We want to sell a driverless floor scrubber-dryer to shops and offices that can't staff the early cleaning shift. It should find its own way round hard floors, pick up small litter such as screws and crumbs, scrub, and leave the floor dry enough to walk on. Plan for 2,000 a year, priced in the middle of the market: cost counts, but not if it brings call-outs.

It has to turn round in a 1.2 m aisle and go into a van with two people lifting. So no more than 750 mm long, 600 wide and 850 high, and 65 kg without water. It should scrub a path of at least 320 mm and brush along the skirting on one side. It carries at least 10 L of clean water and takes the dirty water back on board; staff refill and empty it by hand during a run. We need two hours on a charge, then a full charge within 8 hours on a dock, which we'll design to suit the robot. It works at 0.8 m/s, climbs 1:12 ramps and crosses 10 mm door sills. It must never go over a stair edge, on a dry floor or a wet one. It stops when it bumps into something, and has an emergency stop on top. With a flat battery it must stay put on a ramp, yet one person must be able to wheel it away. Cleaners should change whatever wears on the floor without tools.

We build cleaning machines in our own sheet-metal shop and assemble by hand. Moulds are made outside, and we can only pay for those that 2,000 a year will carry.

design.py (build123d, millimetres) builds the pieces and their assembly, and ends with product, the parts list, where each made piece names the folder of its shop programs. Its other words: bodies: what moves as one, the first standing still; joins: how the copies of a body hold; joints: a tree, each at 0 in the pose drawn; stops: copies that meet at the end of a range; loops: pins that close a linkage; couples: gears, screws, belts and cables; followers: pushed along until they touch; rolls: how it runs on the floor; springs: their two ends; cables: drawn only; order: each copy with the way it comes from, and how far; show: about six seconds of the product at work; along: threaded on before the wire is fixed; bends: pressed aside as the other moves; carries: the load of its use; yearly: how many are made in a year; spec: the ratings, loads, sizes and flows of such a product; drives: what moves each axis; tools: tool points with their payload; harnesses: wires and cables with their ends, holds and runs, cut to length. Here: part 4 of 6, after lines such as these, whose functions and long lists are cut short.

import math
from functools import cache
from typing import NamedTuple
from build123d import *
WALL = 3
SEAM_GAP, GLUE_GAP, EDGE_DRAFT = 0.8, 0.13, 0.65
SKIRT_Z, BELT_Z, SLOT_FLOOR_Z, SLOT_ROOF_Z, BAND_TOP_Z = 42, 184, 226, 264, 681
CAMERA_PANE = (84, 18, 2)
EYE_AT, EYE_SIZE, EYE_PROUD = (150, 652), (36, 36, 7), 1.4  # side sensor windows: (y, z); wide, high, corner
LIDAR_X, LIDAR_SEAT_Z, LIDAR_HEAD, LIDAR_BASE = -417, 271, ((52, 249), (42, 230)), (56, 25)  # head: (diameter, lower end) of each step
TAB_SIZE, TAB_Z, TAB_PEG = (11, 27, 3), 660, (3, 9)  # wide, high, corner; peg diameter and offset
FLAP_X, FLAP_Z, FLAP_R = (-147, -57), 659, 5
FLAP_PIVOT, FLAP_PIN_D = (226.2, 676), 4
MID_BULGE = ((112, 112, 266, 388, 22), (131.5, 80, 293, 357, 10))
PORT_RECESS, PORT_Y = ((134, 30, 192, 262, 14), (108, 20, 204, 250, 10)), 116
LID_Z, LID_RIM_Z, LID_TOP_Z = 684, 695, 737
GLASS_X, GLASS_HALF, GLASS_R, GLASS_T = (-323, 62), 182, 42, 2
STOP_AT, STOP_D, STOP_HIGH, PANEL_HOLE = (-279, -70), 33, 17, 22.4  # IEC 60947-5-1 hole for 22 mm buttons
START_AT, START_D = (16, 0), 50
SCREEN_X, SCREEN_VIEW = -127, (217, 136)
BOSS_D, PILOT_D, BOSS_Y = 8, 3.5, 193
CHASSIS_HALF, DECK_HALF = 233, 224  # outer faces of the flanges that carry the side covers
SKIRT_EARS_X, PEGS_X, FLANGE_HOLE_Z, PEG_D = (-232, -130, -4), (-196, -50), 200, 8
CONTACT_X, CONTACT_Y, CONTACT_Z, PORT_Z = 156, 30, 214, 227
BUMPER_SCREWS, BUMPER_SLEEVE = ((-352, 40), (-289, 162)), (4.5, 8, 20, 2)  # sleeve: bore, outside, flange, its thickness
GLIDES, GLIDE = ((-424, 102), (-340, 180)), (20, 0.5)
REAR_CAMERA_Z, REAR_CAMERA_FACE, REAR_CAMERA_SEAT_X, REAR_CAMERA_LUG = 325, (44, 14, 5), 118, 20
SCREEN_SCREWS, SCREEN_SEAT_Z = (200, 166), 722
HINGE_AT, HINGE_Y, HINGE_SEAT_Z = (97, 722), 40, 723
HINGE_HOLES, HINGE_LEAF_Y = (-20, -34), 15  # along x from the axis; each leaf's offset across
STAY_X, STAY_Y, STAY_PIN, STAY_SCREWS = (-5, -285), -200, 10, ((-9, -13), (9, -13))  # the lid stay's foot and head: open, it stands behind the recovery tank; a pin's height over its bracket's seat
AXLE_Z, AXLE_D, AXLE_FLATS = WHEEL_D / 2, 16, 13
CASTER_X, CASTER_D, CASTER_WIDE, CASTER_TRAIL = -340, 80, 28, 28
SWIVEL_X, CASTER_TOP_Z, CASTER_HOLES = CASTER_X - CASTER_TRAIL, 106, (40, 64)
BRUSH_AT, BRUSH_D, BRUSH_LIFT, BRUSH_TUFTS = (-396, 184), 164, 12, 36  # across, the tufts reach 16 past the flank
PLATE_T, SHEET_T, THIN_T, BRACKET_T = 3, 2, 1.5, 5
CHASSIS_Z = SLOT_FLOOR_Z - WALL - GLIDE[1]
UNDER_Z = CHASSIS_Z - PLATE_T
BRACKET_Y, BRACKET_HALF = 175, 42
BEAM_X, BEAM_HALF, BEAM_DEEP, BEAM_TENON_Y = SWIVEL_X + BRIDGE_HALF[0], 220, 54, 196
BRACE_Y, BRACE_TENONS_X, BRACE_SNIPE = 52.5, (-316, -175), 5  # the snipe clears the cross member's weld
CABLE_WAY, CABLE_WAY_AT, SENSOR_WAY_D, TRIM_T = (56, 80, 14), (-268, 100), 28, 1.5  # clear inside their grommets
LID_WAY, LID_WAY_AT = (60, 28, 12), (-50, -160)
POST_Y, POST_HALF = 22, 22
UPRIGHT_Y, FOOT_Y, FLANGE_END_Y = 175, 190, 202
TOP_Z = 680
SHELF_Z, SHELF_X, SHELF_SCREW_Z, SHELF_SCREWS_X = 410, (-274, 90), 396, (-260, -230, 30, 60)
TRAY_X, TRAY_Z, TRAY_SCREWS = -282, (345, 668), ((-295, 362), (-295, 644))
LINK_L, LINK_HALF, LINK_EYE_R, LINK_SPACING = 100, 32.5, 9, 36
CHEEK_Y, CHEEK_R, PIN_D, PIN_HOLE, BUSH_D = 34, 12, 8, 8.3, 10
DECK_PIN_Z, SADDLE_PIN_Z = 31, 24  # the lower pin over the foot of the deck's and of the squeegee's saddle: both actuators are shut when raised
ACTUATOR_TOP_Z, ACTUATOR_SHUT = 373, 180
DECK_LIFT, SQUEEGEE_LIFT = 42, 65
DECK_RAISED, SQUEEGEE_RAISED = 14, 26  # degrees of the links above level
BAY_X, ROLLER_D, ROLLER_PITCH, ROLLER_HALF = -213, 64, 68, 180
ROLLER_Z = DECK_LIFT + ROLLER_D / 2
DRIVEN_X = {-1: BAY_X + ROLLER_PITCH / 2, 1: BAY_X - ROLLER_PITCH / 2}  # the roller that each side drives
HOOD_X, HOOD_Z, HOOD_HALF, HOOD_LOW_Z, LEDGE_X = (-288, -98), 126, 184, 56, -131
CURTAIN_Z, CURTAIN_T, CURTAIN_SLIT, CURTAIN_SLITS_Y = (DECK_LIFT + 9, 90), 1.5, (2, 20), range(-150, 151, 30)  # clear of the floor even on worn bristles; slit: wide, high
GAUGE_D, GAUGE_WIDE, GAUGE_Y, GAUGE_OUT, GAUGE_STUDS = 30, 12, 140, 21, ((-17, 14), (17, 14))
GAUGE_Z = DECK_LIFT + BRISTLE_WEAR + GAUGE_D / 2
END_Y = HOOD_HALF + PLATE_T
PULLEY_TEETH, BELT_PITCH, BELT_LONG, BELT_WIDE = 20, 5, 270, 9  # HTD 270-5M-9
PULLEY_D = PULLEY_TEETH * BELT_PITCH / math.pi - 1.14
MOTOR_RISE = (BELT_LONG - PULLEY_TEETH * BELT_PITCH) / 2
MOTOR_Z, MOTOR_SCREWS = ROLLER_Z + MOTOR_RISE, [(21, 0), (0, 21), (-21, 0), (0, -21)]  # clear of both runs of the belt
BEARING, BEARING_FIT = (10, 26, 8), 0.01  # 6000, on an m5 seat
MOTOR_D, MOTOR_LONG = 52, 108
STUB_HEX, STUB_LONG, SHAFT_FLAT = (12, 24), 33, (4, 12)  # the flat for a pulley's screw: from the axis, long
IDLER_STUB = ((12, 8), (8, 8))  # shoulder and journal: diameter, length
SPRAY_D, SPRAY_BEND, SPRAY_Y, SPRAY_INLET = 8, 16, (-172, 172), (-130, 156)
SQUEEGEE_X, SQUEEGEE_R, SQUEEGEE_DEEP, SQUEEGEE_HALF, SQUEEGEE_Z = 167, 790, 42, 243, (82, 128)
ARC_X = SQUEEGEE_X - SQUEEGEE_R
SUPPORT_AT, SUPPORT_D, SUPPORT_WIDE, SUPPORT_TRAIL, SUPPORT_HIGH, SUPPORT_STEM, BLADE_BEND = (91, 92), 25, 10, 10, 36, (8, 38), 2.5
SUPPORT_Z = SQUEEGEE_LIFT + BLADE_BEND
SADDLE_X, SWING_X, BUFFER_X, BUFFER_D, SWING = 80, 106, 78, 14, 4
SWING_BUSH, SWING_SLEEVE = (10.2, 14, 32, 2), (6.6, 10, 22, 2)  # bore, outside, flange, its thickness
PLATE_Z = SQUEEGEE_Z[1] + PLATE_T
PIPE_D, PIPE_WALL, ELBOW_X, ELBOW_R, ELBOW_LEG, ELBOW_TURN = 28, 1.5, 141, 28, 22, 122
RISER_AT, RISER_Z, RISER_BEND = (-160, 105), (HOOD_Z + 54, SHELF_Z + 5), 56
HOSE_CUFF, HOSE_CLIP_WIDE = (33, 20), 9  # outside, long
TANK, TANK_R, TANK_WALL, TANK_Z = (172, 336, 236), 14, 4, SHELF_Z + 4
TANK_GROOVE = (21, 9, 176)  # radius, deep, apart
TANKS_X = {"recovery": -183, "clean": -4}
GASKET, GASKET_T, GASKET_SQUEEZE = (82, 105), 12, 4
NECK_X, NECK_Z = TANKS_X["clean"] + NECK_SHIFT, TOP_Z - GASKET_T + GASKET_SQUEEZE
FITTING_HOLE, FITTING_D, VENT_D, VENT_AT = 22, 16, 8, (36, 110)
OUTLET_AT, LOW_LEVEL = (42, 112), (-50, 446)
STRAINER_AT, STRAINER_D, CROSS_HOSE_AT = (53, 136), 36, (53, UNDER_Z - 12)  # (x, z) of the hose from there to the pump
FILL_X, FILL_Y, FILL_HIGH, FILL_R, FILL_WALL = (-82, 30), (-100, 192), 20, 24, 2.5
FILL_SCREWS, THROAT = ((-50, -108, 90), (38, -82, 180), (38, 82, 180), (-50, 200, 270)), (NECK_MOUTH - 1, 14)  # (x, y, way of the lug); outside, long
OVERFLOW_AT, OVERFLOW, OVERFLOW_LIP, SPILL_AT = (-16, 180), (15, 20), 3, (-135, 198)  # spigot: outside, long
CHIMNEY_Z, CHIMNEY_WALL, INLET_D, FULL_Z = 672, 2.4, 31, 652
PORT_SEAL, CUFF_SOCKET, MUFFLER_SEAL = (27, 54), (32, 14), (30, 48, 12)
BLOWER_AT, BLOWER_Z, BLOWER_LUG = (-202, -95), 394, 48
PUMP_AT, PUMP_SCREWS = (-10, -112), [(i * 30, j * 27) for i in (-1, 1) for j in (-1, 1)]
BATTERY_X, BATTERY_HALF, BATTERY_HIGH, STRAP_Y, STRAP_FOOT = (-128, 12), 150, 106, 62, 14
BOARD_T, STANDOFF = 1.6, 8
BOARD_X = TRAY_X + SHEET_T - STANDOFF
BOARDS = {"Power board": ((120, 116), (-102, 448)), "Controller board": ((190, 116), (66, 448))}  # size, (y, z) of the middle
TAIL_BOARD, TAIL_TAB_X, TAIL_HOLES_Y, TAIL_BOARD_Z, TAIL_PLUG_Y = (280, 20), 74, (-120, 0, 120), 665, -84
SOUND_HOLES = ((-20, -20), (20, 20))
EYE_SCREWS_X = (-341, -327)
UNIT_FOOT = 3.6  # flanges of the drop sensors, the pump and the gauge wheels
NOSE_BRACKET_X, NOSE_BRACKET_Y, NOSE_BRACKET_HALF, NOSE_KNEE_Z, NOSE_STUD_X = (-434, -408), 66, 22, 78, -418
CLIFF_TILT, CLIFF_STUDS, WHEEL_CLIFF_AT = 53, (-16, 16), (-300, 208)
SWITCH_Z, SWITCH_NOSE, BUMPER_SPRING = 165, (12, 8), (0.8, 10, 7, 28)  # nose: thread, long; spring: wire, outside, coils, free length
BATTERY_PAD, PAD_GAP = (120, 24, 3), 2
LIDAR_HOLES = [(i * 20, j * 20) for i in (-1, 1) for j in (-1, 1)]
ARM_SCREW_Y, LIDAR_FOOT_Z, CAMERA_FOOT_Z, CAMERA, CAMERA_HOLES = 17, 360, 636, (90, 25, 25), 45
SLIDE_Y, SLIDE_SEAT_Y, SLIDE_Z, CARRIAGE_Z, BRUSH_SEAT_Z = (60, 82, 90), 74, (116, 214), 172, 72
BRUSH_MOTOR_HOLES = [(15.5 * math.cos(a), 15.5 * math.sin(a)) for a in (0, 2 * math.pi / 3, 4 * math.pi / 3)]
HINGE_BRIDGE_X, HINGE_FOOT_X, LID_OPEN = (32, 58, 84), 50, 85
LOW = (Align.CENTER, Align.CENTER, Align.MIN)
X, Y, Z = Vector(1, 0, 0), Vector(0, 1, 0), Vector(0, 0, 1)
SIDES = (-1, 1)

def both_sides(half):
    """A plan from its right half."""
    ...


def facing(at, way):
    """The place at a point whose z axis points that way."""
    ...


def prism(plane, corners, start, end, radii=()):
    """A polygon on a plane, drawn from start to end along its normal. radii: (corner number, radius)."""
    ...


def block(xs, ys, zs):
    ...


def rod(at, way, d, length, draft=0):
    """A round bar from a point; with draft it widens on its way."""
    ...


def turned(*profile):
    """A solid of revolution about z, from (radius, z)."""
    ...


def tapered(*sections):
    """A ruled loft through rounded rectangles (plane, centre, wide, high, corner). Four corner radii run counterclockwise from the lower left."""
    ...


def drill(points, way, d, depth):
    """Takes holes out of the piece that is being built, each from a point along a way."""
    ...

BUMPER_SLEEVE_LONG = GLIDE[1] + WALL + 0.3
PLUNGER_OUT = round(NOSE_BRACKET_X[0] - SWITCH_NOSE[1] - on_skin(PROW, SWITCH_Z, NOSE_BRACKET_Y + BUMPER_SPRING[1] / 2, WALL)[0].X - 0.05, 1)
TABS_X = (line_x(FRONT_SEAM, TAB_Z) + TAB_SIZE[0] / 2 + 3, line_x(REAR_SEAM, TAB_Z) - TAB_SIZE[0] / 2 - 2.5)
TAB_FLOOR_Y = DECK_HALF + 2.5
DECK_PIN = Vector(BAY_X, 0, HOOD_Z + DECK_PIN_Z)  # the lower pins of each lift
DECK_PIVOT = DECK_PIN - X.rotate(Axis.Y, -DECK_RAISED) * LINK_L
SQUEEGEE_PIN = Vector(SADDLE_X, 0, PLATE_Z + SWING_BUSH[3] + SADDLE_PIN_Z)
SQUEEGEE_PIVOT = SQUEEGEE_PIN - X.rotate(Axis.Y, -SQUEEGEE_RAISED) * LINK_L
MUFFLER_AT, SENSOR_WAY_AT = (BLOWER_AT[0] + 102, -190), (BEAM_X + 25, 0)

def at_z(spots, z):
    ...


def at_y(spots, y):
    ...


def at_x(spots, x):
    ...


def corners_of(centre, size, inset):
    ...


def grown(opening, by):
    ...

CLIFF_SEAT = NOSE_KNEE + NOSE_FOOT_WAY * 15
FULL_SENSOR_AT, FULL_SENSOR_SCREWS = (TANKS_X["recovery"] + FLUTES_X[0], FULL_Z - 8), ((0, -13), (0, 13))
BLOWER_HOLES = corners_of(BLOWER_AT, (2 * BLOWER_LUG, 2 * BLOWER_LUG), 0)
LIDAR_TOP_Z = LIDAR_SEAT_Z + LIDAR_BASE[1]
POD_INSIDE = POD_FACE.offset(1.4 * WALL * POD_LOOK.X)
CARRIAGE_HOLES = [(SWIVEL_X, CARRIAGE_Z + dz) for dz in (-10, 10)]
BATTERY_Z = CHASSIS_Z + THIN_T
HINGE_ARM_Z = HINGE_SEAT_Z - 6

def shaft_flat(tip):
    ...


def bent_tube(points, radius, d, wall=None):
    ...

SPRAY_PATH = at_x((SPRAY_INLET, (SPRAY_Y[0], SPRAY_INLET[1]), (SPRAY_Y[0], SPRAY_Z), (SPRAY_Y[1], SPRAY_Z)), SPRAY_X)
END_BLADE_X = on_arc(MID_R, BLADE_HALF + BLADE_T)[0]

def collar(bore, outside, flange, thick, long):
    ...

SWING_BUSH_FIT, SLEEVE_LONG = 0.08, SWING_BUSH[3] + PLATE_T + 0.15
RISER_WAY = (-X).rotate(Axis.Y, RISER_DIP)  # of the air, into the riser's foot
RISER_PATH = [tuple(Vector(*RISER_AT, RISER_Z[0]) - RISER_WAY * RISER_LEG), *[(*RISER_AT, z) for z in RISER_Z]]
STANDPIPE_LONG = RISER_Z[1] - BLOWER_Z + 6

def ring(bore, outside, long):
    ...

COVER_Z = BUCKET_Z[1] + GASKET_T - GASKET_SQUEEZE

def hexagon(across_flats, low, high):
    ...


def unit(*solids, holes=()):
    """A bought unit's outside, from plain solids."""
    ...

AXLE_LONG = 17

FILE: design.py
def make_roller():
    """Origin at the driven end plate's outer face, z outward."""
    near, far = ROLLER_HALF - END_Y, -ROLLER_HALF - END_Y
    with BuildPart() as roller:
        with BuildSketch(Plane.XY.offset(far)):
            with PolarLocations(16, 12):
                Polygon((0, -2), (17, -4), (17, 4), (0, 2), align=None)
            Circle(ROLLER_D / 2, mode=Mode.INTERSECT)
            Circle(18)
        extrude(amount=near - far)
        add(hexagon(STUB_HEX[0] + 0.2, -STUB_HEX[1] - 1.5, near), mode=Mode.SUBTRACT)
        add(turned((0, far), (11.1, far), (10.7, far + 0.6), (10.7, far + 1), (10.98, far + 1), (10.98, far + 8), (8, far + 8), (8, far + 12), (0, far + 12)), mode=Mode.SUBTRACT)  # a bead keeps the bearing in
    return roller.part


def make_roller_motor():
    r = MOTOR_D / 2
    return unit(turned((5.05, 2.5), (11, 2.5), (11, 0), (r, 0), (r, 3 - MOTOR_LONG), (r - 3, -MOTOR_LONG), (0, -MOTOR_LONG), (0, -20), (5.05, -20)), holes=[rod(at, -Z, 4, 9) for at in at_z(MOTOR_SCREWS, 0)])


def make_roller_motor_shaft():
    tip = STUB_LONG + PLATE_T
    return unit(turned((0, -20), (5, -20), (5, tip - 0.5), (4.5, tip), (0, tip)), holes=[shaft_flat(tip)])

PULLEY_NOSE, PULLEY_WIDE = 3.5, 13


def pulley(flanged):
    """Only the motor's has flanges, so that the belt slides onto the roller's from the side."""
    a, b, r, lip = PULLEY_NOSE, PULLEY_NOSE + PULLEY_WIDE, PULLEY_D / 2, 1.2 * flanged
    rim = [(r + 1.5, a), (r + 1.5, a + lip), (r, a + lip), (r, b - lip), (r + 1.5, b - lip), (r + 1.5, b)] if flanged else [(r, a), (r, b)]
    grooves = [rod((r - 0.6, 0, a + lip), Z, 3, PULLEY_WIDE - 2 * lip).rotate(Axis.Z, 360 * (k + 0.5) / PULLEY_TEETH) for k in range(PULLEY_TEETH)]
    return unit(turned((5, 0), (7.5, 0), (7.5, a), *rim, (5, b)), holes=[*grooves, rod((0, 0, (a + b) / 2), X, 4, 20)])


def make_belt():
    with BuildPart() as belt:
        with BuildSketch(), Locations((0, MOTOR_RISE / 2)):
            SlotCenterToCenter(MOTOR_RISE, PULLEY_D + 3.6, rotation=90)
            SlotCenterToCenter(MOTOR_RISE, PULLEY_D, rotation=90, mode=Mode.SUBTRACT)
        extrude(amount=BELT_WIDE)
    return belt.part


def make_gauge_fork():
    """Origin on its seat, level with the axle."""
    y = GAUGE_WIDE / 2 + 0.3
    cheek = [(0, 0), (GAUGE_OUT + 6, -7), (GAUGE_OUT + 6, 6), (0, 22)]
    return unit(block((0, UNIT_FOOT), (-24, 24), (0, 22)), *[prism(Plane.XZ, cheek, a, a + 2, ((1, 5), (2, 5))) for a in (y, -y - 2)], rod((GAUGE_OUT, -y, 0), Y, 6, 2 * y),
                holes=[rod(at, X, 4.5, UNIT_FOOT) for at in at_x(GAUGE_STUDS, 0)])


def make_support_stem():
    """Origin on the swivel's axis, level with the wheel's foot."""
    (d, long), top = SUPPORT_STEM, SUPPORT_HIGH
    return unit(turned((0, top - 10), (6, top - 10), (6, top - 8.1), (4, top - 8.1), (4, top - 5), (10, top - 5), (10, top - 3), (0, top - 3)), hexagon(13, top - 3, top),
                turned((0, top), (d / 2, top), (d / 2, top + long - 0.8), (d / 2 - 0.8, top + long), (0, top + long)))


def make_support_fork():
    x, z, y, top = SUPPORT_TRAIL, SUPPORT_D / 2, SUPPORT_WIDE / 2 + 1.3, SUPPORT_HIGH - 5.05
    leg = [(-6, top - 1), (6, top - 1), (x + 6, z - 4), (x - 4, z - 4)]
    return unit(turned((4.05, top), (10, top), (10, top - 3), (4.05, top - 3)), *[prism(Plane.XZ, leg, a, a + 1.5, ((2, 3), (3, 3))) for a in (y, -y - 1.5)], rod((x, -y, z), Y, 4, 2 * y),
                *[rod((x, side * y, z), -side * Y, 7, 1.1) for side in SIDES])


PIN_END_PLAY = 1


def clevis_pin(grip):
    r, groove = PIN_D / 2, grip + PIN_END_PLAY
    return turned((0, -3), (7, -3), (7, 0), (r, 0), (r, groove), (3, groove), (3, groove + 0.75), (r, groove + 0.75), (r, grip + 3.2), (r - 0.8, grip + 4), (0, grip + 4))


def make_pin_clip():
    return unit(ring(6, 12, 0.7), holes=[block((0, 7), (-2.6, 2.6), (0, 1))])


def make_link_bush():
    return collar(PIN_D + 0.08, BUSH_D + 0.06, 15, 1, 4.5)


def make_actuator_body():
    """Origin at its upper pin; the motor lies on the +x side."""
    eye = POST_Y - 0.5
    return unit(rod((0, -eye, 0), Y, 18, 2 * eye), block((-8, 8), (-10, 10), (-14, 0)), prism(Plane.XY, [(-19, -19), (57, -19), (57, 19), (-19, 19)], -42, -12, [(k, 14) for k in range(4)]),
                rod((0, 0, -42), -Z, 30, ACTUATOR_SHUT - 60), rod((38, 0, -42), -Z, 36, 64), holes=[rod((0, -eye, 0), Y, PIN_D + 0.1, 2 * eye), rod((0, 0, -46), -Z, 18.1, ACTUATOR_SHUT)])


def make_actuator_rod():
    return unit(rod((0, 0, -9), Z, 18, ACTUATOR_SHUT - 37), holes=[rod((0, -10, 0), Y, PIN_D + 0.1, 20)])


def make_swing_buffer():
    return turned((0, -10), (2, -10), (2, 0), (BUFFER_D / 2, 0), (BUFFER_D / 2, 8), (0, 8))


def make_suction_elbow():
    return bent_tube([(0, 0, 0), (0, 0, ELBOW_R + 1), (ELBOW_R + ELBOW_LEG, 0, ELBOW_R + 1)], ELBOW_R, PIPE_D, PIPE_WALL)


def grommet(bore, hole, wall, lip):
    return turned((bore / 2, -2), (hole / 2 + lip, -2), (hole / 2 + lip, 0), (hole / 2, 0), (hole / 2, wall), (hole / 2 + 0.8, wall), (hole / 2 - 0.5, wall + 2), (bore / 2, wall + 2))


def way_grommet(opening, wall):
    """The same section, round an oblong cable way."""
    with BuildPart() as trim:
        for by, low, high in ((TRIM_T + 2.5, -TRIM_T, 0), (TRIM_T, 0, wall), (TRIM_T + 0.8, wall, wall + TRIM_T)):
            with BuildSketch(Plane.XY.offset(low)):
                RectangleRounded(*grown(opening, by))
                RectangleRounded(*opening, mode=Mode.SUBTRACT)
            extrude(amount=high - low)
    return trim.part


def make_pipe_cuff():
    """Seals the standpipe in a socket; z points into the socket."""
    return collar(PIPE_D - 0.6, CUFF_SOCKET[0] + 0.6, CUFF_SOCKET[0] + 5, TRIM_T, CUFF_SOCKET[1] - 0.5)


def make_vent_plug():
    r = VENT_D / 2 + 0.15
    return turned((0, -5), (7, -5), (7, 0), (r, 0), (r, TANK_WALL), (r + 0.5, TANK_WALL), (r - 0.5, TANK_WALL + 3), (2, TANK_WALL + 3), (2, -3), (0, -3))


def make_blower():
    """Origin on its lugs' upper face, under the inlet."""
    out = (MUFFLER_AT[0] - BLOWER_AT[0], MUFFLER_AT[1] - BLOWER_AT[1])
    lugs = corners_of((0, 0), (2 * BLOWER_LUG, 2 * BLOWER_LUG), 0)
    duct = Vector(*out, 0) - (26, -30, 0)
    return unit(turned((0, 12), (19, 12), (19, -1), (56, -1), (60, -5), (60, -50), (40, -56), (40, -118), (30, -126), (0, -126)), [rod(at, -Z, 22, 8) for at in at_z(lugs, 0)],
                rod((26, -30, -30), duct, 30, duct.length), rod((*out, -12), -Z, 42, BLOWER_Z - CHASSIS_Z - 20),
                holes=[rod((0, 0, 12), -Z, *CUFF_SOCKET), rod((0, 0, 12), -Z, PIPE_D + 0.6, 18), rod((0, 0, 0), -Z, 25, 20), rod((0, 0, -16), -Z, 108, 28), rod((26, -30, -30), duct, 25, duct.length), rod((*out, -16), -Z, 30, 200), *[rod(at, -Z, 4, 8) for at in at_z(lugs, 0)]])


def make_blower_mount():
    high = SHELF_Z - THIN_T - BLOWER_Z
    return turned((0, -7), (2, -7), (2, 0), (7.5, 0), (7.5, high), (2, high), (2, high - 6), (0, high - 6))


def make_float_valve():
    """Sits on the standpipe; its ball rises in the cage beside it and shuts the air way."""
    head = prism(Plane.XY, [(-19, -19), (19, -19), (19, 59), (-19, 59)], 0, 22, [(k, 18) for k in range(4)])
    bars = [block((-20, 20), (36, 44), (-60, -6)), block((-4, 4), (20, 60), (-60, -6))]
    return unit(head, rod((0, 0, 0), -Z, 37, CUFF_SOCKET[1]), rod((0, 40, 0), -Z, 36, 66),
                holes=[rod((0, 0, 0), -Z, *CUFF_SOCKET), rod((0, 0, 0), Z, 25, 10), rod((0, 40, 10), -Z, 25, 30), rod((0, 40, -2), -Z, 32, 61), block((-13, 13), (-10, 50), (2, 19)), *bars])


SPIGOT = ((12, -5), (12, -2), (FITTING_D / 2, -2), (FITTING_D / 2, 6), (FITTING_D / 2 + 0.4, 6.4), (FITTING_D / 2 - 0.5, 8))  # flange, seat and bead, for a tank's grommet


OUTLET_LONG, STRAINER_NECK, STRAINER_PORT = 28, 22, 32


def make_tank_outlet():
    """Its flange is spin-welded under the tank's floor; z points into the tank."""
    return turned((3.5, -OUTLET_LONG), (9.5, -OUTLET_LONG), (9.5, -2.5), (14, -2.5), (14, 0), (FITTING_HOLE / 2, 0), (FITTING_HOLE / 2, TANK_WALL), (6, TANK_WALL), (3.5, 0))


def make_strainer():
    """Origin under the chassis. With its cock shut, the bowl screws off to rinse the mesh; the cock under the bowl drains the tank."""
    r, port = STRAINER_D / 2, (0, 0, CROSS_HOSE_AT[1] - UNDER_Z)
    body = turned((0, STRAINER_NECK), (9.5, STRAINER_NECK), (9.5, 14), (11, 14), (11, 0), (r, 0), (r, -40), (r - 1.5, -40), (r - 2.5, -74), (7, -80), (7, -94), (0, -94))
    cocks = [solid for z, out in ((-26, r + 2), (-87, 9)) for solid in (rod((0, 0, z), X, 9, out), block((out, out + 6), (-11, 11), (z - 2.5, z + 2.5)))]
    return unit(body, rod(port, -Y, 15, STRAINER_PORT), *cocks, holes=[rod((0, 0, STRAINER_NECK), -Z, 7, 66), rod(port, -Y, 5, STRAINER_PORT), rod((0, 0, -42), -Z, STRAINER_D - 10, 30)])


def make_hose_clip():
    r = HOSE_CUFF[0] / 2
    return unit(ring(2 * r - 0.6, 2 * r + 0.8, HOSE_CLIP_WIDE), rod((r + 3.5, -9, HOSE_CLIP_WIDE / 2), Y, 7, 18))


def make_spray_union():
    """Origin at the end of the tube that it grips."""
    return unit(rod((0, 0, -16), Z, 14, 34), holes=[rod((0, 0, 0), -Z, SPRAY_D, 16), rod((0, 0, 0), Z, 6, 18)])


def make_filler_cap():
    """Origin on the fill well's floor."""
    r = THROAT[0] / 2 - 2
    return unit(turned((0, -10), (r - 1, -10), (r + 0.2, -7), (r + 0.3, 0), (r + 5, 0), (r + 5, 2), (r - 2, 2), (r - 3, -8), (0, -8)), block((-2, 2), (-30, 30), (-8, 14)))


def make_full_sensor():
    """Lies in a flute of the recovery tank and senses the water through its wall. Origin on the upright's inner face, z pointing inward."""
    return unit(block((-7, 7), (-17, 17), (0, 11.5)), holes=[rod(at, Z, 3, 7) for at in at_z(FULL_SENSOR_SCREWS, 0)])


def make_level_switch():
    return turned((0, -14), (7, -14), (7, -5), *SPIGOT, (4, 8), (4, 22), (7.5, 22), (7.5, 60), (0, 60))


PUMP_INLET, PUMP_OUTLET = (CROSS_HOSE_AT[0] - PUMP_AT[0], 43, CROSS_HOSE_AT[1] - UNDER_Z), (-12, 52, -24)  # the ends of its two 8 mm stems


def make_pump():
    """Hangs under the chassis, with the solenoid valve screwed to its outlet."""
    x, y, z = PUMP_OUTLET
    return unit(block((-38, 38), (-33, 33), (-UNIT_FOOT, 0)), block((-25, 25), (-12, 12), (-10, 0)), rod((-45, 0, z), X, 38, 70), block((24, PUMP_INLET[0] + 7), (-21, 21), (-46, -4)), rod(PUMP_INLET, -Y, 8, 24),
                rod((46, 0, z), Y, 12, y), block((10, 54), (y - 13, y + 13), (z - 36, z + 12)), rod((12, y, z), -X, 8, 12 - x),
                holes=[rod(at, -Z, 4.5, UNIT_FOOT) for at in at_z(PUMP_SCREWS, 0)])


def panel_unit(front, body_d, deep):
    """A device for a 22 mm hole; z points out of the panel."""
    return turned((0, -deep), (body_d / 2, -deep), (body_d / 2, -14), (11, -14), (11, 0), *front)


def make_stop_button():
    r, high = STOP_D / 2, STOP_HIGH
    return panel_unit([(13.5, 0), (13.5, 4), (12, 5), (12.5, 8), (r, 10), (r, high - 2.5), (r - 1, high - 1), (r - 3, high), (0, high)], 20, 30)


def make_start_button():
    r = START_D / 2
    return panel_unit([(r, 0), (r - 0.6, 1), (r - 3, 1), (r - 3.4, 0.5), (0, 0.5)], 20, 22)


def make_main_switch():
    return unit(panel_unit([(16, 0), (15, 4), (0, 4)], 21, 34), block((-3, 3), (-14, 14), (4, 13)))


def make_overflow_outlet():
    return unit(panel_unit([(15, 0), (15, 4), (8, 4), (8, 13), (0, 13)], OVERFLOW[0], 32), holes=[rod((0, 0, 13), -Z, 11, 45)])


def make_bumper_switch():
    """Origin on the bracket's front face; z points at the bumper."""
    d, long = SWITCH_NOSE
    return unit(block((-8, 8), (-15, 15), (-SHEET_T - 26, -SHEET_T)), rod((0, 0, -SHEET_T), Z, d, long + SHEET_T), holes=[rod((0, 0, long), -Z, 7.1, 20), rod((0, 0, -6), -Z, 10.1, 7.5)])


def make_switch_plunger():
    tip = SWITCH_NOSE[1] + PLUNGER_OUT
    return turned((0, -8), (5, -8), (5, -6), (3.5, -6), (3.5, tip - 1), (2.5, tip), (0, tip))


def make_panel_nut():
    return unit(hexagon(26, 0, 4), holes=[rod((0, 0, 0), Z, 22, 4)])


def make_display():
    """Origin on its lugs' upper face. Clear optical adhesive bonds its touch sensor to the top glass."""
    high, lugs = LID_TOP_Z - GLASS_T - GLUE_GAP - SCREEN_SEAT_Z, corners_of((0, 0), SCREEN_SCREWS, 0)
    long, wide = SCREEN_VIEW[0] / 2 + 5, SCREEN_VIEW[1] / 2 + 5
    return unit(block((-long, long), (-wide, wide), (-4, high)), [block((x - 7, x + 7), (y - math.copysign(12, y), y + math.copysign(6, y)), (-3, 0)) for x, y in lugs], holes=[block((-6.3, 6.3), (-wide, 7 - wide), (-2.5, 4.5)), *[rod(at, -Z, 4.8, 3) for at in at_z(lugs, 0)]])


def make_lidar():
    """Head down; origin on the floor under its axis."""
    ((d0, z0), (d1, z1)), half = LIDAR_HEAD, LIDAR_BASE[0] / 2
    base = prism(Plane.XY, [(-half, -half), (half, -half), (half, half), (-half, half)], LIDAR_SEAT_Z, LIDAR_TOP_Z, [(k, 6) for k in range(4)])
    head = turned((0, z1), (d1 / 2 - 2, z1), (d1 / 2, z1 + 2), (d1 / 2 + 2, z0), (d0 / 2 - 0.5, z0), (d0 / 2, SLOT_ROOF_Z), (d0 / 2, LIDAR_SEAT_Z), (0, LIDAR_SEAT_Z))
    return unit(base, head, holes=[rod(at, -Z, 3, 7) for at in at_z(LIDAR_HOLES, LIDAR_TOP_Z)])


def make_camera():
    long, high, deep = CAMERA
    with BuildPart() as camera:
        with BuildSketch():
            RectangleRounded(long, high, 10)
        extrude(amount=deep)
        drill([(side * CAMERA_HOLES / 2, 0, 0) for side in SIDES], Z, 3, 6)
        drill([(x, 0, deep) for x in (-30, -12, 4, 30)], -Z, 9, 1)
    return camera.part


def make_rear_camera():
    """Origin on its lugs' seat; z points out of the tail, where its face lies flush."""
    reach = MID_BULGE[1][0] - REAR_CAMERA_SEAT_X
    face = tapered(*[(Plane.XY.offset(z), (0, 0), *REAR_CAMERA_FACE) for z in (0, reach)])
    return unit(block((-30, 30), (-12, 12), (-7, reach - WALL - 0.5)), face, block((-6, 6), (-REAR_CAMERA_LUG - 5, REAR_CAMERA_LUG + 5), (-3, 0)),
                holes=[block((23, 30), (-4.5, 4.5), (-3.7, -0.3)), *[rod((0, side * REAR_CAMERA_LUG, 0), -Z, 4.8, 3) for side in SIDES], *[rod((side * 11, 0, reach), -Z, 9, 0.6) for side in SIDES]])


def make_range_sensor():
    """Origin on the upright's inner face, z pointing inward."""
    return unit(block((-372, -320), (-11, 11), (0, 36)), holes=[*[rod((x, 0, 0), Z, 3, 7) for x in EYE_SCREWS_X], rod((-372, 0, UPRIGHT_Y - EYE_AT[0]), X, 14, 1)])


def make_drop_sensor():
    return unit(block((-9, 9), (-21, 21), (-UNIT_FOOT, 0)), block((-9, 9), (-11, 11), (-16, 0)), holes=[*[rod((0, y, 0), -Z, 3.4, UNIT_FOOT) for y in CLIFF_STUDS], rod((0, 0, -16), Z, 10, 1)])


def make_speaker():
    return unit(block((-25, 25), (-25, 25), (0, 22)), holes=[Solid.make_cone(6, 21, 6, Plane.XY.offset(16)), *[rod(at, Z, 3, 8) for at in at_z(SOUND_HOLES, 0)]])


def make_fan():
    frame = block((-25, 25), (-25, 25), (-15, 0)) - rod((0, 0, 0), -Z, 47, 15)
    blades = [block((0, 24.2), (-0.8, 0.8), (-12, -3)).rotate(Axis((0, 0, -7.5), X), 40).rotate(Axis.Z, a) for a in range(0, 360, 60)]
    return unit(frame, blades, rod((0, 0, -1), -Z, 22, 13), holes=[rod(at, -Z, 3, 8) for at in at_z(SOUND_HOLES, 0)])


def cased(size, sockets):
    """A finned case with a flange at each end, standing on z = 0."""
    long, wide, high = size[0] / 2, size[1] / 2, size[2]
    return unit(block((-long, long), (-wide, wide), (0, 2)), block((13 - long, long - 13), (-wide, wide), (0, high)),
                holes=[*[rod((side * (long - 6), 0, 0), Z, 4.5, 2) for side in SIDES], *[block((x - 2, x + 2), (46 - wide, wide), (high - 5, high)) for x in range(-32, 33, 8)],
                       *[block((u - w / 2, u + w / 2), (v - h / 2, v + h / 2), (high - 12.5, high)) for u, v, w, h, _ in sockets.values()]])


BATTERY_SOCKET, BATTERY_DATA = (-88, 76), (36, 40)  # (y, z) of the XT60 in its rear face and of the M8 socket in its front face


def make_battery():
    (y, z), long = BATTERY_SOCKET, BATTERY_X[1] - BATTERY_X[0]
    with BuildPart() as pack:
        Box(long, 2 * BATTERY_HALF, BATTERY_HIGH, align=LOW)
        fillet(pack.edges(), 5)
        add(block((long / 2 - 8.5, long / 2), (y - 7.9, y + 7.9), (z - 3.8, z + 3.8)), mode=Mode.SUBTRACT)
        drill([(-long / 2, *BATTERY_DATA)], X, 7, 7.5)
    return pack.part


def make_battery_pad():
    with BuildPart() as pad:
        Box(*BATTERY_PAD, align=LOW)
    return pad.part


def make_tie_mount():
    return unit(block((-9.5, 9.5), (-9.5, 9.5), (0, 1.5)), block((-5, 5), (-3, 3), (0, 4.5)), holes=[block((-2.5, 2.5), (-3, 3), (1.5, 3.3))])


def hinge_leaf(y, low, hole):
    """Origin on the hinge's axis."""
    return unit(rod((0, y - 14.9, 0), Y, 11, 29.8), block((HINGE_HOLES[1] - 6, 0), (y - 13, y + 13), (low, low + 3)), holes=[rod((x, y, low), Z, hole, 3) for x in HINGE_HOLES])


def make_fixed_hinge_leaf():
    return unit(hinge_leaf(-HINGE_LEAF_Y, HINGE_ARM_Z - HINGE_AT[1], 4.8), rod((0, -1, 0), Y, 6, 32), rod((0, 30, 0), Y, 9, 1.5))


def make_lid_hinge_leaf():
    return unit(hinge_leaf(HINGE_LEAF_Y, HINGE_SEAT_Z - 3 - HINGE_AT[1], 4.8), holes=[rod((0, 0, 0), Y, 6, 30)])


STAY_ENDS = Vector(STAY_X[0], STAY_Y, TOP_Z + STAY_PIN), Vector(STAY_X[1], STAY_Y, SCREEN_SEAT_Z - STAY_PIN)
LID_AXIS = Vector(HINGE_AT[0], 0, HINGE_AT[1])
STAY_SHUT, STAY_OPEN = [(LID_AXIS + (STAY_ENDS[1] - LID_AXIS).rotate(Axis.Y, angle) - STAY_ENDS[0]).length for angle in (0, LID_OPEN)]


def stay_bracket(way, thick, hole):
    """Origin on its pin; its seat lies that way along z."""
    seat = way * STAY_PIN
    return unit(block((-16, 16), (-20, -5.2), (seat, seat - way * thick)), block((-4.5, 4.5), (-8, -5.2), (seat, 0)), rod((0, -8, 0), Y, 10, 2.8), rod((0, -6, 0), Y, 6, 12), rod((0, 5.2, 0), Y, 9, 1.5),
                holes=[rod(at, -way * Z, hole, thick) for at in at_z(STAY_SCREWS, seat)])


def make_stay_foot():
    return stay_bracket(-1, 5, 4)


def make_stay_head():
    return stay_bracket(1, 3, 4.8)


def stay_eye(x):
    return rod((x, -5, 0), Y, 12, 10) - rod((x, -5, 0), Y, 6.1, 10)


def make_stay_tube():
    """Origin on the foot's pin; x runs to the head."""
    return unit(stay_eye(0), rod((3.5, 0, 0), X, 9.6, STAY_SHUT - 23.5), holes=[rod((10, 0, 0), X, 7.6, STAY_SHUT - 40), rod((10, 0, 0), X, 6.1, STAY_SHUT)])


def make_stay_rod():
    collar_x = STAY_SHUT - 30 - (STAY_OPEN - STAY_SHUT)
    return unit(stay_eye(STAY_SHUT), rod((collar_x, 0, 0), X, 6, STAY_SHUT - collar_x - 4), rod((collar_x, 0, 0), -X, 7.5, 40))


# ================================================================ where the copies stand
HERE = [Location()]


def on(points, way):
    return [facing(at, way) for at in points]


def each_side(spots, y, outward=1):
    """Places at (x, z) on the left and on the right, facing out or in."""
    return [facing((x, side * y, z), outward * side * Y) for side in SIDES for x, z in spots]


def standing(x, y, z):
    """A flat piece set up in the side view; its thickness runs toward -y."""
    return Location((x, y, z)) * Plane.XZ.location


def cheeks(at, y):
    return [standing(at[0], -y, at[1]), standing(at[0], y + PLATE_T, at[1])]


def drive_ends(out, z=ROLLER_Z, offsets=((0, 0),)):
    """Places outside both end plates, about the roller that each drives."""
    return [Plane((DRIVEN_X[side], side * (END_Y + out), z), x_dir=-side * X, z_dir=side * Y).location * Location((u, v, 0)) for side in SIDES for u, v in offsets]


def idle_ends(out, offsets=((0, 0),), outward=1):
    """The same for the other end of each roller."""
    return [facing((DRIVEN_X[side] + u, -side * (END_Y + out), ROLLER_Z + v), -outward * side * Y) for side in SIDES for u, v in offsets]


def on_tray(spot, x=TRAY_X):
    return [Plane((x, *spot), x_dir=-Y, z_dir=-X).location]


def seat_screws(seats, way, thick=SHEET_T):
    return on([(x - way * thick, side * BOSS_Y, z) for x, z in seats for side in SIDES], -way * X)


def tapped(d, points, way, depth, male=False, pitch=None):
    pitch = pitch or {3: 0.5, 4: 0.7, 5: 0.8, 6: 1, 8: 1.25}[d]
    return [{"male": male, "d": d, "pitch": pitch, "from": list(Vector(at)), "to": list(Vector(at) + way * depth)} for at in points]


LINK_PINS = [at + Z * rise for at in (DECK_PIVOT, DECK_PIN, SQUEEGEE_PIVOT, SQUEEGEE_PIN) for rise in (0, LINK_SPACING)]
TOP_PINS = [Vector(x, 0, ACTUATOR_TOP_Z) for x in (BAY_X, SADDLE_X)]
LINK_GRIP, POST_GRIP = CHEEK_Y + PLATE_T, POST_Y + PLATE_T
LINKS = [Location(at + Z * rise, (0, -angle, 0)) for at, angle in ((DECK_PIVOT, DECK_RAISED), (SQUEEGEE_PIVOT, SQUEEGEE_RAISED)) for rise in (0, LINK_SPACING)]
HUBS = each_side([(0, AXLE_Z)], BRACKET_Y)
SWIVEL = [Location((SWIVEL_X, 0, CASTER_TOP_Z))]
BRUSH = [Location((*BRUSH_AT, BRUSH_SEAT_Z))]
PULLEYS = drive_ends(2 * BEARING[2]) + drive_ends(2 * BEARING[2], MOTOR_Z)
SHAFT_BEARINGS = drive_ends(0) + drive_ends(BEARING[2])
IDLER_BEARINGS = idle_ends(-IDLER_STUB[0][1], outward=-1)
BLADES = [Location((ARC_X, 0, SQUEEGEE_LIFT))]
HINGES = [Location((HINGE_AT[0], side * HINGE_Y, HINGE_AT[1])) for side in SIDES]
SWITCH_PORT = Vector(PORT_RECESS[1][0], -PORT_Y, PORT_Z)
CONTACTS = [Vector(CONTACT_X, side * CONTACT_Y, CONTACT_Z) for side in SIDES]
LUG_DEPTH = WALL + 1.6 + 4  # a ring lug lies behind the wall, a washer and the first nut
SLEEVE_TOP = (SWING_X, 0, PLATE_Z + SLEEVE_LONG + SWING_SLEEVE[3])
TANK_FEET = corners_of((TANKS_X["clean"], 0), (100, 2 * 142), 0)
GAUGES = [Location((HOOD_X[1], side * GAUGE_Y, GAUGE_Z)) for side in SIDES]
SUPPORTS = [Location(at) for at in at_z(both_sides([SUPPORT_AT]), SUPPORT_Z)]
SUPPORT_AXLES = [place * facing((SUPPORT_TRAIL, 0, SUPPORT_D / 2), Y) for place in SUPPORTS]
BUMPER_SWITCHES = on([(NOSE_BRACKET_X[0], side * NOSE_BRACKET_Y, SWITCH_Z) for side in SIDES], -X)
NOSE_CLIFFS = [Location(CLIFF_SEAT + Y * (side * NOSE_BRACKET_Y), (0, CLIFF_TILT, 0)) for side in SIDES]
WHEEL_CLIFFS = [Location((*at, UNDER_Z), (0, 0, 90)) for at in both_sides([WHEEL_CLIFF_AT])]
NOSE_CLIFF_HOLES = [place.position + Y * y for place in NOSE_CLIFFS for y in CLIFF_STUDS]
ELBOW_WAY = X.rotate(Axis.Z, ELBOW_TURN)
ELBOW_END = Vector(ELBOW_X, 0, PLATE_Z + ELBOW_R + 1) + ELBOW_WAY * (ELBOW_R + ELBOW_LEG)
HOSE_ENDS = [Plane(ELBOW_END, x_dir=ELBOW_WAY.cross(Z), z_dir=-ELBOW_WAY).location, Plane(RISER_PATH[0], x_dir=Y, z_dir=RISER_WAY).location]
UNIONS = [facing(SPRAY_PATH[0], Y), *[facing(Vector(*PUMP_AT, UNDER_Z) + stem, way) for stem, way in ((PUMP_OUTLET, -X), (PUMP_INLET, Y))]]
STAY = [Plane(STAY_ENDS[0], x_dir=STAY_ENDS[1] - STAY_ENDS[0], z_dir=(STAY_ENDS[1] - STAY_ENDS[0]).cross(Y)).location]
PANEL_THREAD = tapped(22, [(0, 0, 0)], -Z, 14, True, 1)
PULLEY_THREAD = tapped(4, [(PULLEY_D / 2, 0, PULLEY_NOSE + PULLEY_WIDE / 2)], -X, PULLEY_D / 2 - 5)

BLUE, BLACK, GLOSS, GREY, STEEL, ALU = "#a9c1d9 paint", "#2b2b2d plastic", "#141416 plastic", "dark grey paint", "stainless steel", "aluminium"
S235, S304, S303, A5052 = "mild steel S235", "stainless steel 304", "stainless steel 303", "aluminium 5052-H32"

# name: material, finish, places
MADE = {
    "Chassis": (S235, GREY, HERE),
    "Caster bridge": (S235, GREY, HERE),
    "Cross member": (S235, GREY, [Plane((BEAM_X, 0, UNDER_Z), x_dir=Y, z_dir=X).location]),
    "Exhaust scoop": (S235, GREY, [Location((*MUFFLER_AT, UNDER_Z))]),
    "Deck hanger": (S235, GREY, cheeks((DECK_PIVOT.X, DECK_PIVOT.Z), CHEEK_Y)),
    "Squeegee hanger": (S235, GREY, cheeks((SQUEEGEE_PIVOT.X, SQUEEGEE_PIVOT.Z), CHEEK_Y)),
    "Actuator post": (S235, GREY, [place for at in TOP_PINS for place in cheeks((at.X, at.Z), POST_Y)]),
    "Wheel bracket": (S235, GREY, [Location((0, 0, 0), (0, 0, 180)), Location()]),
    "Nose bracket": (S235, GREY, [Location((0, side * NOSE_BRACKET_Y, 0)) for side in SIDES]),
    "Left front upright": (S235, GREY, HERE),
    "Right front upright": (S235, GREY, HERE),
    "Left rear upright": (S235, GREY, HERE),
    "Right rear upright": (S235, GREY, HERE),
    "Tank shelf": (S235, GREY, HERE),
    "Top deck": (A5052, "black paint", HERE),
    "Electronics tray": (A5052, ALU, HERE),
    "Cable rail": (S235, GREY, HERE),
    "Lidar arm": (S235, GREY, HERE),
    "Camera arm": (S235, GREY, HERE),
    "Side brush arm": (S235, GREY, HERE),
    "Battery tray": (S235, GREY, HERE),
    "Battery strap": (S235, GREY, [Location((sum(BATTERY_X) / 2, side * STRAP_Y, BATTERY_Z)) for side in SIDES]),
    "Hinge bridge": (S235, "black paint", HERE),
    "Hinge plate": (S235, "black paint", [Location((0, 0, HINGE_SEAT_Z))]),
    "Lift link": (S304, STEEL, LINKS),
    "Deck saddle": (S304, STEEL, [Location(DECK_PIN - Z * DECK_PIN_Z)]),
    "Deck hood": (S304, STEEL, HERE),
    "Throw ramp": (S304, STEEL, HERE),
    "Deck curtain": ("rubber NR", "black rubber", [Plane.YZ.offset(HOOD_X[0] - CURTAIN_T).location]),
    "Curtain strip": (S304, STEEL, [Plane.YZ.offset(HOOD_X[0] - CURTAIN_T - SHEET_T).location]),
    "Spray bar": (S304, STEEL, HERE),
    "Left end plate": (S304, STEEL, [standing(0, -HOOD_HALF, 0)]),
    "Right end plate": (S304, STEEL, [standing(0, END_Y, 0)]),
    "Idler plate": (A5052, ALU, [standing(DRIVEN_X[-1], END_Y + PLATE_T, ROLLER_Z), standing(DRIVEN_X[1], -END_Y, ROLLER_Z)]),
    "Idler stub": (S303, STEEL, idle_ends(0, outward=-1)),
    "Bearing housing": ("aluminium 6061-T6", ALU, drive_ends(0)),
    "Stub shaft": (S303, STEEL, drive_ends(0)),
    "Belt guard": ("PP", BLACK, drive_ends(0)),
    "Debris tray": ("PP", "#2f8fb0 plastic", HERE),
    "Squeegee saddle": (S304, STEEL, [Location(SQUEEGEE_PIN - Z * SADDLE_PIN_Z)]),
    "Swing bush": ("acetal (POM)", "white plastic", [Location((SWING_X, 0, PLATE_Z))]),
    "Swing sleeve": (S303, STEEL, on([SLEEVE_TOP], -Z)),
    "Squeegee plate": (S304, "black paint", [Location((0, 0, SQUEEGEE_Z[1]))]),
    "Squeegee carrier": ("PA6-GF30", BLACK, HERE),
    "Blade holder": ("PA6-GF30", BLACK, HERE),
    "Front blade": ("rubber NR", "#38383a plastic", BLADES),
    "Rear blade": ("rubber NR", "#38383a plastic", BLADES),
    "End blade": ("rubber NR", "#38383a plastic", [Plane((END_BLADE_X, side * (SQUEEGEE_HALF - WALL), SQUEEGEE_LIFT), x_dir=Z, z_dir=-side * Y).location for side in SIDES]),
    "Suction riser": (S304, STEEL, HERE),
    "Riser flange": (S304, STEEL, [Location((*RISER_AT, UNDER_Z - PLATE_T))]),
    "Standpipe": (S304, STEEL, [Location((*BLOWER_AT, RISER_Z[1] - STANDPIPE_LONG))]),
    "Recovery tank": ("PP", "#6d7378 plastic", HERE),
    "Clean tank": ("HDPE", "#e4e8ea plastic", [Location((TANKS_X["clean"], 0, TANK_Z))]),
    "Tank hoop": (S304, STEEL, [Location((TANKS_X["clean"], side * TANK_GROOVE[2] / 2, 0)) for side in SIDES]),
    "Tank gasket": ("foam", "black rubber", [Location((NECK_X, 0, TOP_Z - GASKET_T))]),  # closed-cell EPDM
    "Fill well": ("ABS", BLACK, HERE),
    "Tank cover": ("PP", "#2f8fb0 plastic", HERE),
    "Cover gasket": ("foam", "black rubber", [Location((0, 0, COVER_Z - GASKET_T))]),  # soft EPDM, 4 kPa
    "Power board": ("FR4", "green plastic", on_tray(BOARDS["Power board"][1], BOARD_X)),
    "Controller board": ("FR4", "green plastic", on_tray(BOARDS["Controller board"][1], BOARD_X)),
    "Tail light board": ("FR4", "green plastic", on([(TAIL_TAB_X - SHEET_T + STANDOFF, 0, TAIL_BOARD_Z)], X)),
    "Charging contact": ("brass C360", "nickel", on(CONTACTS, X)),
    "Bumper": ("ABS", BLACK, HERE),

    "Bumper sleeve": (S303, STEEL, on(at_z(both_sides(BUMPER_SCREWS), CHASSIS_Z + BUMPER_SLEEVE_LONG + BUMPER_SLEEVE[3]), -Z)),
    "Bumper spring": (S304, STEEL, [place * Pos(Z=SWITCH_NOSE[1]) for place in BUMPER_SWITCHES]),
    "Slot liner": ("ABS", BLACK, HERE),
    "Front shell": ("ABS", BLUE, HERE),
    "Front panel": ("ABS", GLOSS, HERE),
    "Camera window": ("acrylic", "clear", [POD_INSIDE.offset(-CAMERA_PANE[2]).location]),
    "Left sensor window": ("PC", "#3a3a3e plastic", HERE),
    "Right sensor window": ("PC", "#3a3a3e plastic", HERE),
    "Rear shell": ("ABS", BLUE, HERE),
    "Rear band": ("ABS", GLOSS, HERE),
    "Left tail lens": ("PC", "#ee2a30 plastic", HERE),
    "Right tail lens": ("PC", "#ee2a30 plastic", HERE),
    "Rear skirt": ("ABS", BLACK, HERE),
    "Left skirt": ("ABS", BLACK, HERE),
    "Right skirt": ("ABS", BLACK, HERE),
    "Left hatch": ("ABS", BLACK, HERE),
    "Right hatch": ("ABS", BLACK, HERE),
    "Left side panel": ("ABS", BLUE, HERE),
    "Right side panel": ("ABS", BLUE, HERE),
    "Left side band": ("ABS", GLOSS, HERE),
    "Right side band": ("ABS", GLOSS, HERE),
    "Flap": ("ABS", GLOSS, [Location((sum(FLAP_X) / 2, side * FLAP_PIVOT[0], FLAP_PIVOT[1]), (0, 0, 90 + 90 * side)) for side in SIDES]),
    "Screw tab": ("TPE", BLACK, each_side([(x, TAB_Z) for x in TABS_X], TAB_FLOOR_Y)),
    "Lid": ("ABS", BLUE, HERE),
    "Top glass": ("acrylic", "#0c0d10 plastic", [Location((0, 0, LID_TOP_Z - GLASS_T))]),
    "Caster brace": (S235, GREY, cheeks((0, UNDER_Z), BRACE_Y)),
}

HUB_MOTOR = "brushless hub servo motor 140 mm, 24 V 150 W, 5.5 N m, 1024-line encoder, spring-applied brake 6 N m with latching hand release and monitor switch, IP65"
CASTER = "stainless swivel plate castor 80 mm, double ball race, PU tread"
MINI_SLIDE = "electric lead screw slide 24 V 4 W, 15 mm, 60 N, self-locking, potentiometer"
BRUSH_MOTOR = "sealed gear motor 37 mm, 24 V 15 W, 30:1, 0.8 N m, suppressed, D shaft with clip groove"
ROLLER_MOTOR = "sealed planetary gear motor 52 mm, 24 V 60 W, 3.5:1, 860 rpm, 0.6 N m, suppressed"
ACTUATOR = "linear actuator 24 V 15 W, 80 mm, 400 N, self-locking, end switches, potentiometer, IP65"
HINGE = "torque hinge 3.5 N m"
GAUGE = "stainless fixed castor 30 mm, PU tread"
SUPPORT = "stainless swivel castor 25 mm with M8 x 38 stem, ball race, PU tread, 15 kg"
BUMPER_SWITCH = "plunger limit switch M12, NC contact, trips at 1 mm, 5.5 mm travel, IP67"
LID_STAY = "telescopic lid stay 280 mm, stainless, with end brackets"

# name: what is ordered, material, finish, grams, places, threads
BOUGHT = {
    "Hub stator": (HUB_MOTOR, "steel", "zinc steel", 1750, HUBS, tapped(AXLE_D, [(0, 0, -3)], -Z, AXLE_LONG - 3, True, 1.5)),
    "Hub rotor": (HUB_MOTOR, "aluminium", "#2b2b2d paint", 1000, HUBS),
    "Tyre": (HUB_MOTOR, "rubber", "black rubber", 280, HUBS),
    "Brake lever": (HUB_MOTOR, "steel", "black paint", 40, HUBS),
    "Caster plate": (CASTER, S304, STEEL, 230, SWIVEL),
    "Caster fork": (CASTER, S304, "black paint", 180, SWIVEL),
    "Caster wheel": (CASTER, "PA6", BLACK, 170, on([(CASTER_X, 0, CASTER_D / 2)], Y)),
    "Brush slide": (MINI_SLIDE, "aluminium", ALU, 190, HERE),
    "Brush carriage": (MINI_SLIDE, "steel", STEEL, 60, HERE, tapped(4, at_y(CARRIAGE_HOLES, SLIDE_Y[2]), -Y, 7)),
    "Side brush motor": (BRUSH_MOTOR, "steel", "zinc steel", 280, BRUSH, tapped(3, at_z(BRUSH_MOTOR_HOLES, 0), Z, 7)),
    "Side brush shaft": (BRUSH_MOTOR, "steel", STEEL, 15, BRUSH),
    "Side brush": ("side brush 164 mm, nylon bristle tufts, push-on hub with spring clip, 8 mm D bore", "PA6", GLOSS, 85, BRUSH),
    "Roller": ("roller brush 64 x 360, nylon bristles in a PP core, 12 mm hexagon drive", "PP", "#7a1f24 plastic", 420, drive_ends(0)),
    "Roller motor": (ROLLER_MOTOR, "steel", "zinc steel", 900, drive_ends(-PLATE_T, MOTOR_Z), tapped(4, at_z(MOTOR_SCREWS, 0), -Z, 9)),
    "Roller motor shaft": (ROLLER_MOTOR, "steel", STEEL, 35, drive_ends(-PLATE_T, MOTOR_Z)),
    "Pulley": ("toothed pulley HTD 5M, 20 teeth, bore 10, no flanges", "aluminium", ALU, 23, PULLEYS[:2], PULLEY_THREAD),
    "Motor pulley": ("toothed pulley HTD 5M, 20 teeth, bore 10, two flanges", "aluminium", ALU, 25, PULLEYS[2:], PULLEY_THREAD),
    "Gauge fork": (GAUGE, S304, STEEL, 45, GAUGES),
    "Gauge wheel": (GAUGE, "PA6", "grey plastic", 10, [place * facing((GAUGE_OUT, 0, 0), Y) for place in GAUGES]),
    "Support stem": (SUPPORT, S304, STEEL, 26, SUPPORTS, tapped(SUPPORT_STEM[0], [(0, 0, SUPPORT_HIGH)], Z, SUPPORT_STEM[1], True)),
    "Support fork": (SUPPORT, S304, "black paint", 14, SUPPORTS),
    "Support wheel": (SUPPORT, "PA6", BLACK, 6, SUPPORT_AXLES),
    "Belt": ("toothed belt HTD 270-5M-9", "rubber", "black rubber", 10, drive_ends(2 * BEARING[2] + PULLEY_NOSE + (PULLEY_WIDE - BELT_WIDE) / 2)),
    "Link pin": ("clevis pin 8 x 78 with clip groove, stainless", S304, STEEL, 34, on([at - Y * LINK_GRIP for at in LINK_PINS], Y)),
    "Actuator pin": ("clevis pin 8 x 54 with clip groove, stainless", S304, STEEL, 25, on([at - Y * POST_GRIP for at in TOP_PINS], Y)),
    "Link bush": ("flanged polymer plain bearing 8 x 10 x 5.5", "acetal (POM)", "grey plastic", 0.5, [link * facing((x, side * (LINK_HALF + 1), 0), -side * Y) for link in LINKS for x in (0, LINK_L) for side in SIDES]),
    "Actuator body": (ACTUATOR, "aluminium", ALU, 620, [Location(TOP_PINS[0]), Location(TOP_PINS[1], (0, 0, 180))]),
    "Actuator rod": (ACTUATOR, S304, STEEL, 110, [Location(LINK_PINS[3]), Location(LINK_PINS[7])]),
    "Swing buffer": ("rubber buffer 14 x 8 with M4 stud", "rubber", "black rubber", 3, [Location((BUFFER_X, 0, PLATE_Z))], tapped(4, [(0, 0, 0)], -Z, 10, True)),
    "Suction elbow": ("weld elbow 28 x 1.5, 90 degrees, with hose tail", S304, "black paint", 65, [Location((ELBOW_X, 0, PLATE_Z), (0, 0, ELBOW_TURN))]),
    "Spray bar plug": ("push-in plug for 8 x 1 tube", "rubber EPDM", "black rubber", 0.5, on(SPRAY_PATH[-1:], Y)),
    "Spray union": ("push-in union for 8 mm tube, with stainless grab rings", "acetal (POM)", "grey plastic", 6, UNIONS),
    "Hose cuff": ("suction hose cuff for 28 mm pipe", "rubber EPDM", "black rubber", 6, HOSE_ENDS),
    "Hose clip": ("worm-drive hose clip 25-40 x 9, stainless", S304, STEEL, 11, [place * Pos(Z=5) for place in HOSE_ENDS]),
    "Port seal": ("self-adhesive soft EPDM foam ring 27 x 54 x 12, 4 kPa", "foam", "black rubber", 2, on(at_z((RISER_AT, BLOWER_AT), SHELF_Z), Z)),
    "Fitting grommet": ("tank seal for a 16 mm fitting in a 22 mm hole", "rubber EPDM", "black rubber", 3, on(at_y([LOW_LEVEL], TANK[1] / 2), -Y)),
    "Vent plug": ("push-in membrane vent for an 8 mm hole, 2 L/min at 10 mbar", "TPE", "grey plastic", 1, on([(*VENT_AT, TANK_Z + TANK[2])], -Z)),
    "Pipe cuff": ("sealing cuff for 28 mm pipe in a 32 mm socket", "rubber EPDM", "black rubber", 4, [facing((*BLOWER_AT, BLOWER_Z + 12 + TRIM_T), -Z), facing((*BLOWER_AT, CHIMNEY_Z - CUFF_SOCKET[1] - TRIM_T), Z)]),
    "Muffler seal": ("self-adhesive foam ring 30 x 48 x 12", "foam", "black rubber", 2, on([(*MUFFLER_AT, CHASSIS_Z)], Z)),
    "Glide pad": ("self-adhesive nylon glide pad 20 x 0.5", "PA6", "white plastic", 0.2, on(at_z(both_sides(GLIDES), CHASSIS_Z), Z)),
    "Chassis grommet": ("open cable grommet 56 x 80 for 3 mm plate", "rubber EPDM", "black rubber", 5, on(at_z(both_sides([CABLE_WAY_AT]), UNDER_Z), Z)),
    "Sensor grommet": ("open cable grommet 28 for 3 mm plate", "rubber EPDM", "black rubber", 2, on([(*SENSOR_WAY_AT, UNDER_Z)], Z)),
    "Top deck grommet": ("open cable grommet 60 x 28 for 2 mm sheet", "rubber EPDM", "black rubber", 4, on([(*LID_WAY_AT, TOP_Z)], -Z)),
    "Panel grommet": ("panel grommet 8 x 12 x 3", "rubber EPDM", "black rubber", 1, each_side([(x, FLANGE_HOLE_Z) for x in PEGS_X], CHASSIS_HALF, -1)),
    "Blower": ("brushless bypass vacuum blower 24 V 200 W with soft start and muffler", "PA6-GF30", "#b9bdb8 plastic", 1300, [Location((*BLOWER_AT, BLOWER_Z))], tapped(4, at_z(corners_of((0, 0), (2 * BLOWER_LUG,) * 2, 0), 0), -Z, 8)),
    "Blower mount": ("rubber mount 15 x 14.5, M4 stud and nut", "rubber", "black rubber", 7, on(at_z(BLOWER_HOLES, BLOWER_Z), Z), tapped(4, [(0, 0, 0)], -Z, 7, True) + tapped(4, [(0, 0, SHELF_Z - THIN_T - BLOWER_Z)], -Z, 6)),
    "Float valve": ("float shut-off with cage and foam filter for 28 mm pipe", "PP", "white plastic", 60, [Location((*BLOWER_AT, CHIMNEY_Z))]),
    "Tank outlet": ("spin-weld tank boss with 10 mm push-in port", "HDPE", "white plastic", 10, [Location((*OUTLET_AT, TANK_Z))]),
    "Strainer": ("bulkhead bowl strainer M22, 80 mesh, with shut-off cock, drain cock and push-in ports 10 and 8 mm", "PP", BLACK, 75, [Location((*STRAINER_AT, UNDER_Z))], tapped(22, [(0, 0, 0)], Z, 14, True, 1)),
    "Filler cap": ("push-in cap for a 79 mm bore, with grip", "TPE", "#2f8fb0 plastic", 25, [Location((NECK_X, 0, TOP_Z + FILL_WALL))]),
    "Level switch": ("push-in float level switch, reed contact", "PP", "white plastic", 18, on(at_y([LOW_LEVEL], TANK[1] / 2), -Y)),
    "Full sensor": ("non-contact capacitive level sensor, 5 V, open collector, IP67", "PC", BLACK, 10, on(at_y([FULL_SENSOR_AT], UPRIGHT_Y), -Y), tapped(3, at_z(FULL_SENSOR_SCREWS, 0), Z, 7)),
    "Pump": ("diaphragm pump 24 V 12 W, 1 L/min, with solenoid valve and 8 mm stems for push-in fittings", "PP", BLACK, 480, [Location((*PUMP_AT, UNDER_Z))]),
    "Overflow outlet": ("bulkhead outlet M22 with 15 mm barb", "PP", BLACK, 10, on([(*SPILL_AT, UNDER_Z)], -Z), PANEL_THREAD),
    "Main switch": ("rotary battery switch 48 V 50 A, M22", "PA6", BLUE, 70, on([SWITCH_PORT], X), PANEL_THREAD),
    "Stop button": ("emergency stop button 22 mm, low head, two NC contacts, IP65", "PC", "#ee2a24 plastic", 35, [Location((*STOP_AT, LID_TOP_Z))], PANEL_THREAD),
